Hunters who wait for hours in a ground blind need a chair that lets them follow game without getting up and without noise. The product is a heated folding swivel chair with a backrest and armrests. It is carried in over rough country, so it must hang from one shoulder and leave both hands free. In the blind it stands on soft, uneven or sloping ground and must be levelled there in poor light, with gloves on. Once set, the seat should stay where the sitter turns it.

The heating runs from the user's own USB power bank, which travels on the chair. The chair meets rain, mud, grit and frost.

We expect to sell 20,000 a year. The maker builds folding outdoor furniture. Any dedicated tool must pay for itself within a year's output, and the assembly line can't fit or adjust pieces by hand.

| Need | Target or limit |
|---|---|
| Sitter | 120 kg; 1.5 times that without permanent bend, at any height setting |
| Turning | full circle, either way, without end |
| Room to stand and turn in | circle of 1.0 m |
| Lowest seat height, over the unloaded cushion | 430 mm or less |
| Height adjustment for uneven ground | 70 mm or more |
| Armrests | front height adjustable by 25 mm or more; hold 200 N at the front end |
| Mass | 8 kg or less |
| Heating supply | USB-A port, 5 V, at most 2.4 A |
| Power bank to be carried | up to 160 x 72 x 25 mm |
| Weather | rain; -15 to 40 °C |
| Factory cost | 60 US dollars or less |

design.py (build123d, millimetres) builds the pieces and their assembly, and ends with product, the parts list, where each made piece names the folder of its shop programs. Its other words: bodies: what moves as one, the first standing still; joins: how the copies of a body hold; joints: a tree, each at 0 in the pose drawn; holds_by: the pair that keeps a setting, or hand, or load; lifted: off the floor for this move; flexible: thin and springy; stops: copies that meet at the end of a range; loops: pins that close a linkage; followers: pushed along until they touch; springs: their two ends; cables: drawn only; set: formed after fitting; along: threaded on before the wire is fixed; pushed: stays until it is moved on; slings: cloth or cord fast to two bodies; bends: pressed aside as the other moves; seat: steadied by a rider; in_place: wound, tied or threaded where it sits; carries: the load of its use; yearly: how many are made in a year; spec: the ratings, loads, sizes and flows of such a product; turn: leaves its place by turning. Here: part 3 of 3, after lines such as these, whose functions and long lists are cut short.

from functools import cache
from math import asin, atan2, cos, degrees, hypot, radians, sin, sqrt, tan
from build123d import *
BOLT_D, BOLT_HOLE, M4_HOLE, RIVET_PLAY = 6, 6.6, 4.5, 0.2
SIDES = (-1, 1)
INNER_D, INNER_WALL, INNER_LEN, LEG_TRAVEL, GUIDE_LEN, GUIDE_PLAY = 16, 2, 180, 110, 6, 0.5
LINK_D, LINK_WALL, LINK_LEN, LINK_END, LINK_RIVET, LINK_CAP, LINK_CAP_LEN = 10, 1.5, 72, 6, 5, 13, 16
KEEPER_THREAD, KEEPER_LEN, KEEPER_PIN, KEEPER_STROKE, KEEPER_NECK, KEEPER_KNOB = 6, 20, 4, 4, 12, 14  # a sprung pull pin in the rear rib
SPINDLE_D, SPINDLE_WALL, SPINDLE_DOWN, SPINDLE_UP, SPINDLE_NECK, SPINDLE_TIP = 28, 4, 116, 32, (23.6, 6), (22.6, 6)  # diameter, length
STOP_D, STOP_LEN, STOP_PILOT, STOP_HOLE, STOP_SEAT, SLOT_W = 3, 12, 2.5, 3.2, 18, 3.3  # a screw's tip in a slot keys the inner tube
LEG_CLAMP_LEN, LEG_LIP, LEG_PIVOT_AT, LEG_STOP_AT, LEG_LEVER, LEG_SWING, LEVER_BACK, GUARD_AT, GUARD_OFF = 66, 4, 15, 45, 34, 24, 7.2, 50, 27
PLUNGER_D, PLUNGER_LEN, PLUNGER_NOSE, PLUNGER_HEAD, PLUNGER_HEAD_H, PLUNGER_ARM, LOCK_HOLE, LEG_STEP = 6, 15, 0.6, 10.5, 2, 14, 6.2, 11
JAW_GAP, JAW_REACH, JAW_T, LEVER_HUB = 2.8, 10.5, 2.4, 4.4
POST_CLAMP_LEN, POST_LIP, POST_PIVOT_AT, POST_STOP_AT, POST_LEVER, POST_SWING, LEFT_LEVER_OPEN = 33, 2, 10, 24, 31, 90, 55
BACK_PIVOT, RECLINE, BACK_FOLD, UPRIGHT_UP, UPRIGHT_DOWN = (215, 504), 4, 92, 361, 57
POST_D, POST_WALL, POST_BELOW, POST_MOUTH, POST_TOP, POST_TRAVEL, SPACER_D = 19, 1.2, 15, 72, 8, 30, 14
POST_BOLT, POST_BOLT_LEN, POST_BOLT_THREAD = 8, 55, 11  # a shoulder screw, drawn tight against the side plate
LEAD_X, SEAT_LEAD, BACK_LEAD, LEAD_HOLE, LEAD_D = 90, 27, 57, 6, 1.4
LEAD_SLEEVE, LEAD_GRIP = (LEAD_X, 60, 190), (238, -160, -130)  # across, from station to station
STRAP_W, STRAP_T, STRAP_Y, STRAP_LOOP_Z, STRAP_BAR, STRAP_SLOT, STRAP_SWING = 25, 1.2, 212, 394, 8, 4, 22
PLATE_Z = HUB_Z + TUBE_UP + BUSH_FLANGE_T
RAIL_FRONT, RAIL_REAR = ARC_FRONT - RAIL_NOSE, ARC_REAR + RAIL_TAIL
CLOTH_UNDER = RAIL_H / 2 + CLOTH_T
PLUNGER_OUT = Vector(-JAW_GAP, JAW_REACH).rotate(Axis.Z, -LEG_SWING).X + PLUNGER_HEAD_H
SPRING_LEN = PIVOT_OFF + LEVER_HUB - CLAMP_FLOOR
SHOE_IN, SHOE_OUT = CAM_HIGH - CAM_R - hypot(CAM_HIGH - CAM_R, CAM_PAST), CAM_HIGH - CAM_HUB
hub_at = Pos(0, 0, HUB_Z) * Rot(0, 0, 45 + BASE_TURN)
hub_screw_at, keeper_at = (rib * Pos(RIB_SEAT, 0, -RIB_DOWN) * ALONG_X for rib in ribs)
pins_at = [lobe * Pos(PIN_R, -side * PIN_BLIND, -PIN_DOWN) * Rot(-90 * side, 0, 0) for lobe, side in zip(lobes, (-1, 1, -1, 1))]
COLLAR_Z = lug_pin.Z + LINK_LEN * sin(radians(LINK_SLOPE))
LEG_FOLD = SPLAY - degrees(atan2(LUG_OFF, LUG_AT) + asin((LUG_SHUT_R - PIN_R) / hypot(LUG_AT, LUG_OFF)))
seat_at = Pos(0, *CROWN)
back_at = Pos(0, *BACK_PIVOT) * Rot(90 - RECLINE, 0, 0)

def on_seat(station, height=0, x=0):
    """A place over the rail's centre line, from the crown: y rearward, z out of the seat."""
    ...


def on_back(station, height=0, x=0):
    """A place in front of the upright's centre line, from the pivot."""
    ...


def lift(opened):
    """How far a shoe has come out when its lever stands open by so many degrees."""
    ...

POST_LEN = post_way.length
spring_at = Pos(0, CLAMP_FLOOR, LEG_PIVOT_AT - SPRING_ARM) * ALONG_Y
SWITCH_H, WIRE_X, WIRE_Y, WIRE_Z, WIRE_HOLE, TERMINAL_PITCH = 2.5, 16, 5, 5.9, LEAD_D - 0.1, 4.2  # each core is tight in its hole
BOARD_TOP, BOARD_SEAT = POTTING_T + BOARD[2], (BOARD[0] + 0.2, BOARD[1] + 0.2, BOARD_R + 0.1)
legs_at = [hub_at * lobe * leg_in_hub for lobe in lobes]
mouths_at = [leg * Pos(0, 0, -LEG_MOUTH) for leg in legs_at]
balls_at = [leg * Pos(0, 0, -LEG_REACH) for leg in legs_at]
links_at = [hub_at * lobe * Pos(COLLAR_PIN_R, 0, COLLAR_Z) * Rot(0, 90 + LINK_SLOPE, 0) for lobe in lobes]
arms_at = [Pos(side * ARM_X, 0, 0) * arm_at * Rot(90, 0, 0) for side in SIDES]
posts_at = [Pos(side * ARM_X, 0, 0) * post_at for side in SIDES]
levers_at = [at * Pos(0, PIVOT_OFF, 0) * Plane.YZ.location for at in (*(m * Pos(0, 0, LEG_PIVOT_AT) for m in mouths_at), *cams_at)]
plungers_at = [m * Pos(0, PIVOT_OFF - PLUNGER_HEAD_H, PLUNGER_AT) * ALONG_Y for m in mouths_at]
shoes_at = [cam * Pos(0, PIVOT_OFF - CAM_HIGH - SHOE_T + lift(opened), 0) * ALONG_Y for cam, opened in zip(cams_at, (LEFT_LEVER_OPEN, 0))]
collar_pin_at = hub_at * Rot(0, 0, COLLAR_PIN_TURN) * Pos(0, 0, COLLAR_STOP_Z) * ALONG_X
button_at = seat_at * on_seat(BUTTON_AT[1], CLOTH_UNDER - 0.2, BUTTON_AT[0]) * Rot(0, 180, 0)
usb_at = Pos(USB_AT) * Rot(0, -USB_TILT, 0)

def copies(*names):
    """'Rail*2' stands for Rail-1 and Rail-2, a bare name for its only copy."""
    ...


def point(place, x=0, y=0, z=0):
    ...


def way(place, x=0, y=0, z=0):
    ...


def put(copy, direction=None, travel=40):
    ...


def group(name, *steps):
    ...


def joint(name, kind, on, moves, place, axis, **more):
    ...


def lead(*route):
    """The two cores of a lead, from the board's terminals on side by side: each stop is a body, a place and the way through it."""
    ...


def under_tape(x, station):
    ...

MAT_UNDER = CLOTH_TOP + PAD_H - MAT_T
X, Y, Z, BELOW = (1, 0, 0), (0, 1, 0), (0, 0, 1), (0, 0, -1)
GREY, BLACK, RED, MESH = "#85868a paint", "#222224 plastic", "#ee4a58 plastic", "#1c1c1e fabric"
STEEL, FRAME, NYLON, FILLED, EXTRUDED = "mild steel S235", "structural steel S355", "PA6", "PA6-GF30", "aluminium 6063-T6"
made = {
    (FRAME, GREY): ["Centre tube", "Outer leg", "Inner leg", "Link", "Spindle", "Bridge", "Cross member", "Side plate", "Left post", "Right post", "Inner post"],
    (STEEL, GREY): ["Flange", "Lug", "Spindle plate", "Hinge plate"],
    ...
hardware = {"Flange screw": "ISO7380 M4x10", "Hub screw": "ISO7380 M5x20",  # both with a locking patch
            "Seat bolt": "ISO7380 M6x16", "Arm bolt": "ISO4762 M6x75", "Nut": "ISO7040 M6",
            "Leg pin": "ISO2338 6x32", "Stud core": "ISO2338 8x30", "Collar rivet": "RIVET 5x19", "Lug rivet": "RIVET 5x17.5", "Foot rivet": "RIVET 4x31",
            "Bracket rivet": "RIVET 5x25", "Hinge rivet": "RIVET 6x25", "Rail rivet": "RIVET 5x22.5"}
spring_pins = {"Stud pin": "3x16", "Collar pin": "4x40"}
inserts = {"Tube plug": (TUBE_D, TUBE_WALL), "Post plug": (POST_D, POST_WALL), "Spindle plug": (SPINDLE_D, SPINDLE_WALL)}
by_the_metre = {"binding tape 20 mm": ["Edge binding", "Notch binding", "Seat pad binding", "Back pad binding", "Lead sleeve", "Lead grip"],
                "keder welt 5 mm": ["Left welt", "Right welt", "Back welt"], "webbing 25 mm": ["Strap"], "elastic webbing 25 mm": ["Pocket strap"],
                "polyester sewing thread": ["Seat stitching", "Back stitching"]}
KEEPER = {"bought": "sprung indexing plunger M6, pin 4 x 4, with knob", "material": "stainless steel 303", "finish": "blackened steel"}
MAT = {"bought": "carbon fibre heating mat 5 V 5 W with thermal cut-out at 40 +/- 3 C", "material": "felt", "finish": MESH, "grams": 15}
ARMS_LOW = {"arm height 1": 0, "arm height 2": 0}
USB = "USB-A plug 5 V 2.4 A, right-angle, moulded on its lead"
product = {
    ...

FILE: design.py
    "pieces": {
        **{name: {"folder": name.lower().replace(" ", "_"), "material": material, "finish": finish} for (material, finish), names in made.items() for name in names},
        **{name: {"bought": size} for name, size in hardware.items()},
        **{name: {"bought": sold, "material": "fabric", "finish": MESH} for sold, names in by_the_metre.items() for name in names},
        **{name: {"bought": f"spring pin ISO 8752 {size}", "material": "spring steel", "finish": "zinc steel"} for name, size in spring_pins.items()},
        **{name: {"bought": f"ribbed insert for tube {d} x {wall}", "material": "LDPE", "finish": BLACK} for name, (d, wall) in inserts.items()},
        "Lever rivet": {"bought": "RIVET 4x19", "finish": "blackened steel"},
        "Heel": {"folder": "top_cap", "material": "LDPE", "finish": BLACK},
        "Snap button": {"bought": "V-spring snap button 8 mm, 12 N", "material": "stainless spring steel 301", "finish": "stainless steel", "flexible": True},
        "Keeper body": {**KEEPER, "threads": [{"male": True, "d": KEEPER_THREAD, "pitch": 1, "from": [0, 0, 0], "to": [0, 0, -KEEPER_LEN]}]}, "Keeper pin": KEEPER,
        "Post bolt": {"bought": "low-head shoulder screw 8 x 55, thread M6, class 12.9", "material": "alloy steel 42CrMo4", "finish": "blackened steel",
                      "threads": [{"male": True, "d": BOLT_D, "pitch": 1, "from": [0, 0, -POST_BOLT_LEN], "to": [0, 0, -POST_BOLT_LEN - POST_BOLT_THREAD]}]},
        "Potting": {"bought": "silicone potting compound", "material": "silicone", "finish": BLACK},
        "Blind rivet": {"bought": "blind rivet ISO 15983 4x10", "material": "stainless steel 304", "finish": "stainless steel", "set": True},
        "Stop screw": {"bought": "thread-forming screw for plastics 3 x 12, blunt", "material": STEEL, "finish": "blackened steel",
                       "threads": [{"male": True, "d": STOP_D, "pitch": -1.1, "from": [0, 0, 0], "to": [0, 0, -STOP_LEN]}]},
        "Seat mat": MAT, "Back mat": MAT,
        "Adjuster": {"bought": "tri-glide adjuster 25 mm", "material": "acetal (POM)", "finish": BLACK},
        "USB plug": {"bought": USB, "material": "PVC", "finish": BLACK},
        "USB shell": {"bought": USB, "material": "steel DC01", "finish": "nickel", "grams": 2},
    },
    "bodies": {
        "base": ["Hub-1"],
        "collar": copies("Collar", "Collar rivet*4"),
        "keeper": ["Keeper pin-1"],
        "seat": copies("Spindle", "Spindle plate", "Spindle plug", "Stop block*2", "Bridge", "Cross member*2", "Seat bolt*4", "Nut*4", "Nut-7", "Nut-8",
                       "Side plate*2", "Hinge plate*2", "Hinge rivet*8", "Rail rivet*4", "Rail*2", "Rail plug*4", "Post bolt*2", "Seat sling", "Edge binding-1",
                       "Notch binding*2", "Left welt", "Right welt", "Seat mat", "Seat foam", "Seat cover", "Seat pad binding", "Seat stitching*2", "Pocket",
                       "Pocket strap", "Lead sleeve", "Lead grip", "Board", "Potting", "Button", "USB plug", "USB shell"),
        "strap": copies("Strap", "Shoulder pad", "Adjuster"),
        "back": copies("Upright*2", "Top cap*2", "Heel*2", "Back stitching*2", "Spreader", "Arm bolt*2", "Nut-5", "Nut-6", "Back sling", "Edge binding-2",
                       "Notch binding-3", "Notch binding-4", "Back welt*2", "Back mat", "Back foam", "Back cover", "Back pad binding"),
    },

    "joins": [
        ["Flange-1", "Centre tube-1", "weld"], *[[a, "Centre tube-1", "press"] for a in copies("Tube plug", "Collar pin", "Bush", "Lower sleeve")],
        ["Spindle-1", "Spindle plate-1", "weld"],  # from above: the plate's underside runs on the bush
        ["Spindle plug-1", "Spindle-1", "press"], *[["Potting-1", a, "glue"] for a in copies("Board", "Button")],
        *[[a, b, "weld"] for a in copies("Cross member*2") for b in copies("Bridge", "Side plate*2")],
        *[[a, "Seat sling-1", "sew"] for a in copies("Edge binding-1", "Notch binding*2", "Left welt", "Right welt", "Seat pad binding", "Seat stitching*2",
                                                     "Pocket", "Pocket strap", "Lead sleeve", "Lead grip", "Button")],
        *[[a, "Back sling-1", "sew"] for a in copies("Edge binding-2", "Notch binding-3", "Notch binding-4", "Back welt*2", "Back pad binding", "Back stitching*2")],
        *[[f"{zone} {a}-1", f"{zone} {b}-1", how] for zone in ("Seat", "Back")
          for a, b, how in (("cover", "pad binding", "sew"), ("cover", "foam", "glue"), ("cover", "mat", "glue"), ("mat", "foam", "glue"))],
        ["Back sling-1", "Seat sling-1", "sew"], ["Pocket strap-1", "Pocket-1", "sew"], *[["Strap-1", a, "sew"] for a in copies("Adjuster", "Shoulder pad")],
    ],
    "joints": [
        # The seat turns without end, with the keeper in the spindle's neck; the keeper is pulled only to lift it off the base
        joint("swivel", "turn-slide", "base", "seat", Pos(0, 0, PLATE_Z), Z, range={"slide": [0, SPINDLE_DOWN], "turn": [0, 360]}, comes_out=True,
              after={"strap": STRAP_SWING, "keeper": KEEPER_STROKE}),
        joint("keeper", "slide", "base", "keeper", hub_at * keeper_at, Z, range=[0, KEEPER_STROKE]),
        joint("strap", "hinge", "seat", "strap", Pos(0, STRAP_Y, STRAP_LOOP_Z), X, range=[0, STRAP_SWING], flexes="Strap-1"),
        joint("collar", "slide", "base", "collar", hub_at * Pos(0, 0, COLLAR_Z), Z),
        joint("back", "hinge", "seat", "back", back_at, X, range=[0, BACK_FOLD], after=ARMS_LOW),
    ],
    "stops": [{"joint": "swivel.slide", "at": 0, "between": ["Spindle plate-1", "Bush-1"]},
              {"joint": "back", "at": 0, "between": ["Upright-1", "Stop block-1"]}, {"joint": "back", "at": BACK_FOLD, "between": ["Back cover-1", "Seat cover-1"]},
              {"joint": "collar", "at": 0, "between": ["Collar-1", "Collar pin-1"]},  # open, the legs hang on their links
              {"joint": "leg 1", "at": LEG_FOLD, "between": ["Link cap-1", "Centre tube-1"]}],
    "loops": [], "followers": [], "springs": [],
    "bends": [["Snap button-1", "Collar-1"]],
    "slings": [["Back sling-1", "back", "seat"]],
    "cables": [
        *lead(("seat", button_at * Pos(-WIRE_X, WIRE_Y, BOARD_TOP), Z), ("seat", button_at * Pos(-WIRE_X - 5, WIRE_Y, WIRE_Z), (-1, 0, 0)),
              *(("seat", under_tape(LEAD_GRIP[0], s), (-1, 0, 0)) for s in LEAD_GRIP[:0:-1]),
              ("seat", Pos(205, -180, 413), (-1, 1, -0.5)), ("seat", Pos(205, -135, 400), X),  # slack, to reach the pocket
              ("seat", Pos(250, -145, 396), (0.7, -0.4, -0.6)), ("seat", usb_at * Pos(0, 0, 16), BELOW)),
        *lead(("seat", button_at * Pos(WIRE_X, -WIRE_Y, BOARD_TOP), Z), ("seat", button_at * Pos(WIRE_X + 5, -WIRE_Y, WIRE_Z), X),
              ("seat", seat_at * on_seat(-70, CLOTH_UNDER - 5, LEAD_X + 55) * Rot(0, 0, 90), X),
              ("seat", seat_at * on_seat(SEAT_LEAD, CLOTH_UNDER - 6, LEAD_X + 8), (-1, 0, 0)), ("seat", seat_at * on_seat(SEAT_LEAD, MAT_UNDER, LEAD_X), Z)),
        *lead(("seat", button_at * Pos(WIRE_X, WIRE_Y, BOARD_TOP), Z), ("seat", button_at * Pos(WIRE_X + 5, WIRE_Y, WIRE_Z), X),
              ("seat", seat_at * on_seat(-70, CLOTH_UNDER - 5, LEAD_X + 65) * Rot(0, 0, 90), X),
              *(("seat", under_tape(LEAD_X, s), X) for s in LEAD_SLEEVE[1:]),
              ("back", back_at * on_back(-20, -15, LEAD_X) * Rot(0, 0, 90), X), ("back", back_at * on_back(BACK_LEAD - 8, 5, LEAD_X) * Rot(0, 0, 90), (1, 0, 1)),
              ("back", back_at * on_back(BACK_LEAD, MAT_UNDER, LEAD_X) * Rot(0, 0, 90), Z)),
    ],
    "carries": [{"on": ["Seat sling-1"], "newtons": 1335}],
    "seat": "Seat cover-1",
    "spec": {"volts": 5, "watts": 10, "size": [675, None, 867], "grams": 9390, "hot": {"Seat mat-1": 42, "Back mat-1": 43}},
}

leg_steps, arm_steps = [], []
for n, (leg, mouth, ball, link_at, lever_at) in enumerate(zip(legs_at, mouths_at, balls_at, links_at, levers_at), 1):
    product["bodies"] |= {
        f"leg {n}": [f"{name}-{n}" for name in ("Outer leg", "Lug", "Leg clamp", "Lock spring", "Lever rivet", "Stop screw")],
        f"link {n}": [f"Link-{n}", f"Link cap-{n}", f"Lug rivet-{n}"], f"foot {n}": [f"Foot-{n}", f"Foot rivet-{n}"],
        f"leg lever {n}": [f"Leg lever-{n}"], f"plunger {n}": [f"Plunger-{n}"],
        f"inner leg {n}": [f"{name}-{n}" for name in ("Inner leg", "Guide sleeve", "Ball stud", "Stud core", "Stud pin")]}
    product["joins"] += [[f"Lug-{n}", f"Outer leg-{n}", "weld"], [f"Leg pin-{n}", "Hub-1", "press"], [f"Stud core-{n}", f"Ball stud-{n}", "press"],
                         *([f"{name}-{n}", f"Inner leg-{n}", "press"] for name in ("Guide sleeve", "Stud pin"))]
    product["joints"] += [
        joint(f"leg {n}", "hinge", "base", f"leg {n}", leg, Y, **({"range": [0, LEG_FOLD], "lifted": True, "holds_by": ["Snap button-1", "Collar-1"]} if n == 1 else {})),
        joint(f"link {n}", "hinge", f"leg {n}", f"link {n}", link_at * Pos(0, 0, LINK_LEN), Y),
        joint(f"leg lever {n}", "hinge", f"leg {n}", f"leg lever {n}", lever_at, BELOW, range=[0, LEG_SWING]),
        joint(f"plunger {n}", "slide", f"leg {n}", f"plunger {n}", plungers_at[n - 1], Z, range=[PLUNGER_HEAD_H - JAW_GAP, PLUNGER_OUT]),
        # Let go, the plunger rides on the inner leg until it drops into the next hole
        joint(f"leg length {n}", "slide", f"leg {n}", f"inner leg {n}", mouth, BELOW, range=[0, LEG_TRAVEL], lifted=True,
              after={f"leg lever {n}": LEG_SWING, f"plunger {n}": PLUNGER_OUT}, holds_by=[f"Plunger-{n}", f"Inner leg-{n}"]),
        joint(f"foot {n}", "ball", f"inner leg {n}", f"foot {n}", ball, Y, range={"tilt": [-10, 10], "lean": [-10, 10], "turn": [-60, 20]}, lifted=True)]
    product["loops"].append({"between": [f"link {n}", "collar"], "at": point(link_at), "axis": way(link_at, *Y)})
    product["followers"].append({"joint": f"plunger {n}", "between": [f"Plunger-{n}", f"Leg lever-{n}"], "pushed": True})
    product["springs"].append({"copy": f"Lock spring-{n}", "from": [f"leg {n}", point(mouth * spring_at)], "to": [f"leg lever {n}", point(mouth * spring_at, z=SPRING_LEN)]})
    product["stops"] += [{"joint": f"leg length {n}", "at": 0, "between": [f"Ball stud-{n}", f"Leg clamp-{n}"]},
                         {"joint": f"leg length {n}", "at": LEG_TRAVEL, "between": [f"Inner leg-{n}", f"Stop screw-{n}"]},
                         *({"joint": f"leg lever {n}", "at": at, "between": [f"Leg lever-{n}", f"Leg clamp-{n}"]} for at in (0, LEG_SWING))]
    up, down, side = way(leg, *Z), way(leg, *BELOW), way(leg, *Y)
    leg_steps += [
        group(f"stud {n}", put(f"Ball stud-{n}"), put(f"Stud core-{n}", up)),
        group(f"inner leg {n}", put(f"Inner leg-{n}"), put(f"@stud {n}", down), put(f"Stud pin-{n}", side), put(f"Leg clamp-{n}", up, 200), put(f"Guide sleeve-{n}", up)),
        group(f"lever {n}", put(f"Leg lever-{n}"), put(f"Plunger-{n}", way(leg, *X))),
        group(f"leg {n}", put(f"Outer leg-{n}"), put(f"Lug-{n}", way(leg, -1)), put(f"@inner leg {n}", down, 200),
              *(put(copy, side) for copy in (f"Stop screw-{n}", f"Lock spring-{n}", f"@lever {n}")), put(f"Lever rivet-{n}", way(lever_at, *Z)),
              put(f"Foot-{n}", BELOW), put(f"Foot rivet-{n}", side)),
        group(f"link {n}", put(f"Link-{n}"), put(f"Link cap-{n}", way(link_at, *Z))),
        put(f"@leg {n}", down, 90), put(f"Leg pin-{n}", way(hub_at * pins_at[n - 1], *Z)), put(f"@link {n}", BELOW),
        put([f"Collar rivet-{n}", f"Lug rivet-{n}"], side, 25)]

for n, (hand, side, arm, post) in enumerate(zip(("Left", "Right"), SIDES, arms_at, posts_at), 1):
    m, out, opened = n + 4, (side, 0, 0), LEFT_LEVER_OPEN if side < 0 else 0
    plugs, rivets = ([f"{name}-{2 * n - 1}", f"{name}-{2 * n}"] for name in ("Arm plug", "Blind rivet"))
    product["bodies"] |= {
        f"arm {n}": [*(f"{name}-{n}" for name in ("Arm bar", "Arm foam", "Arm spacer", "Bracket", "Bracket rivet")), *plugs, *rivets],
        f"post {n}": [*copies(f"{hand} post", f"{hand} clamp"), f"Post plug-{n}", f"Post spacer-{n}", f"Lever rivet-{m}", f"Stop screw-{m}"],
        f"inner post {n}": [f"Inner post-{n}"], f"post lever {n}": [f"Post lever-{n}"], f"shoe {n}": [f"Shoe-{n}", f"Brake pad-{n}"]}
    product["joins"] += [["Spreader-1", f"Upright-{n}", "weld"], [f"Arm foam-{n}", f"Arm bar-{n}", "glue"], [f"Post plug-{n}", f"{hand} post-1", "press"],
                         [f"Brake pad-{n}", f"Shoe-{n}", "press"], *([f"{name}-{n}", f"Upright-{n}", "press"] for name in ("Top cap", "Heel")),
                         *([f"{name} plug-{k}", f"{into}-{n}", "press"] for name, into in (("Rail", "Rail"), ("Arm", "Arm bar")) for k in (2 * n - 1, 2 * n))]
    product["joints"] += [
        joint(f"arm {n}", "hinge", "back", f"arm {n}", arm, X),
        joint(f"post {n}", "hinge", "seat", f"post {n}", post, X),
        joint(f"post lever {n}", "hinge", f"post {n}", f"post lever {n}", levers_at[m - 1], BELOW, range=[-opened, POST_SWING - opened], holds_by=[f"Shoe-{n}", f"Post lever-{n}"]),
        joint(f"shoe {n}", "slide", f"post {n}", f"shoe {n}", shoes_at[n - 1], Z, range=[end - lift(opened) for end in (SHOE_IN, SHOE_OUT)]),
        joint(f"arm height {n}", "slide", f"post {n}", f"inner post {n}", post, Z, range=[0, POST_TRAVEL], holds_by=[f"Brake pad-{n}", f"Inner post-{n}"],
              after={f"post lever {n}": POST_SWING - opened, f"shoe {n}": SHOE_OUT - lift(opened), "back": 0, f"arm height {3 - n}": 0})]
    product["followers"].append({"joint": f"shoe {n}", "between": [f"Shoe-{n}", f"Post lever-{n}"], "toward": 1})
    product["loops"].append({"between": [f"inner post {n}", f"arm {n}"], "at": point(post, z=POST_LEN), "axis": X})
    product["stops"] += [{"joint": f"arm height {n}", "at": 0, "between": [f"Inner post-{n}", f"Post bolt-{n}"]},
                         {"joint": f"arm height {n}", "at": POST_TRAVEL, "between": [f"Inner post-{n}", f"Stop screw-{m}"]}]
    up, under = way(post, *Z), way(arm, y=-1)
    arm_steps += [
        group(f"shoe {n}", put(f"Shoe-{n}"), put(f"Brake pad-{n}", (-side, 0, 0))),
        put(f"Stop block-{n}", way(on_seat(RAIL_REAR), y=-1), 20), put(f"Hinge plate-{n}", out), put([f"Hinge rivet-{4 * n - k}" for k in range(4)], out),
        group(f"post {n}", put(f"{hand} post-1"), put(f"Post plug-{n}", way(post, *BELOW)), put(f"{hand} clamp-1", up), put(f"Inner post-{n}", up, 80),
              put(f"Stop screw-{m}", way(post, *Y)), put(f"@shoe {n}", out), put(f"Post lever-{n}", out), put(f"Lever rivet-{m}", way(levers_at[m - 1], *Z))),
        group(f"arm {n}", put(f"Arm bar-{n}"), put(f"Arm foam-{n}", way(arm, *Z), 380), put(plugs[0], way(arm, *Z)), put(plugs[1], way(arm, *BELOW)),
              put(f"Bracket-{n}", under), put(rivets, under), put(f"@post {n}", way(post, *BELOW)), put(f"Bracket rivet-{n}", out),
              put([f"Arm spacer-{n}", f"Post spacer-{n}"], (-side, 0, 0))),
        put(f"@arm {n}", out), put([f"Arm bolt-{n}", f"Post bolt-{n}"], out, 80), put([f"Nut-{n + 4}", f"Nut-{n + 6}"], (-side, 0, 0), 15)]

front, back_up = way(back_at, *Z), way(back_at, *Y)
product["order"] = [
    group("seat frame", put("Cross member-1"), put("Bridge-1", Y), put("Cross member-2", Y), put("Side plate-1", (-1, 0, 0)), put("Side plate-2", X)),
    group("back frame", put("Spreader-1"), put("Upright-1", (-1, 0, 0)), put("Upright-2", X)),
    group("spindle", put("Spindle plate-1"), put("Spindle-1", BELOW)),
    group("swivel frame", put("@seat frame"), put("@spindle", BELOW), put(copies("Seat bolt*4"), BELOW), put(copies("Nut*4"), Z), put("Spindle plug-1", Z)),
    group("centre tube", put("Centre tube-1"), put("Flange-1", Z, 50)),
    group("lined tube", put("@centre tube"), put("Bush-1", Z), put("Lower sleeve-1", BELOW, 150)),
    *[group(f"{zone} pad", put(f"{zone} foam-1"), put(f"{zone} mat-1", face), put(f"{zone} cover-1", face), {"put": [f"{zone} pad binding-1"], "in_place": "wound"})
      for zone, face in (("Seat", Z), ("Back", front))],
    # The leads are threaded through the button and soldered before it is potted and sewn on
    group("controller", put("Button-1"), put(copies("USB plug", "USB shell"), BELOW), put("Board-1", way(button_at, *BELOW)), {"put": ["Potting-1"], "in_place": "poured"}),
    group("sling", put("Seat sling-1"), put("Back sling-1", Z), {"put": copies("Edge binding*2", "Notch binding*4"), "in_place": "wound"},
          put(copies("Left welt", "Right welt"), BELOW), put(copies("Back welt*2"), way(back_at, *BELOW)),
          {"put": copies("Seat stitching*2", "Back stitching*2"), "in_place": "threaded"}, put("@Seat pad", Z), put("@Back pad", front),
          put(copies("Pocket", "Lead sleeve", "Lead grip"), BELOW), put("Pocket strap-1", BELOW), put("@controller", BELOW)),
    group("seat", put("@sling"), put("@back frame", way(back_at, y=-1), 420), put(copies("Top cap*2"), back_up), put(copies("Heel*2"), way(back_at, y=-1)),
          {"put": ["Rail-1"], "along": "Left welt-1"}, {"put": ["Rail-2"], "along": "Right welt-1"},
          put(["Rail plug-1", "Rail plug-3"], way(on_seat(RAIL_FRONT), y=-1)), put(["Rail plug-2", "Rail plug-4"], way(on_seat(RAIL_REAR), *Y)),
          put("@swivel frame", BELOW, 120), put(["Rail rivet-1", "Rail rivet-2"], (-1, 0, 0)), put(["Rail rivet-3", "Rail rivet-4"], X), *arm_steps),
    put("Hub-1"), put("@lined tube", Z, 190), put("Flange screw-1", Z), put("Hub screw-1", way(hub_at * hub_screw_at, *Z)),
    put("Snap button-1", BELOW, 110), put("Collar-1", BELOW, 80), put("Collar pin-1", way(collar_pin_at, *Z), 50), put("Tube plug-1", BELOW), *leg_steps,
    put("@seat", Z, 130), put(copies("Keeper body", "Keeper pin"), way(hub_at * keeper_at, *Z)),
    {"put": ["Strap-1"], "in_place": "threaded"}, {"put": ["Adjuster-1"], "along": "Strap-1"}, put("Shoulder pad-1", Z, 15),
]
product["show"] = [
    {"light": True, "seconds": 0.3}, {"move": {"strap": STRAP_SWING}, "seconds": 0.3}, {"move": {"swivel.turn": 360}, "seconds": 2.2}, {"move": {"strap": 0}, "seconds": 0.3},
    {"move": {"post lever 1": POST_SWING - LEFT_LEVER_OPEN}, "seconds": 0.2},
    *[{"move": {**ARMS_LOW, "back": 0, "arm height 1": height}, "seconds": 0.5} for height in (POST_TRAVEL, 0)],
    {"move": {"post lever 1": 0}, "seconds": 0.2},
    *[{"move": {**ARMS_LOW, "back": back, "leg 1": legs}, "seconds": 1.2} for back, legs in ((BACK_FOLD, LEG_FOLD - 2), (0, 0))],
]
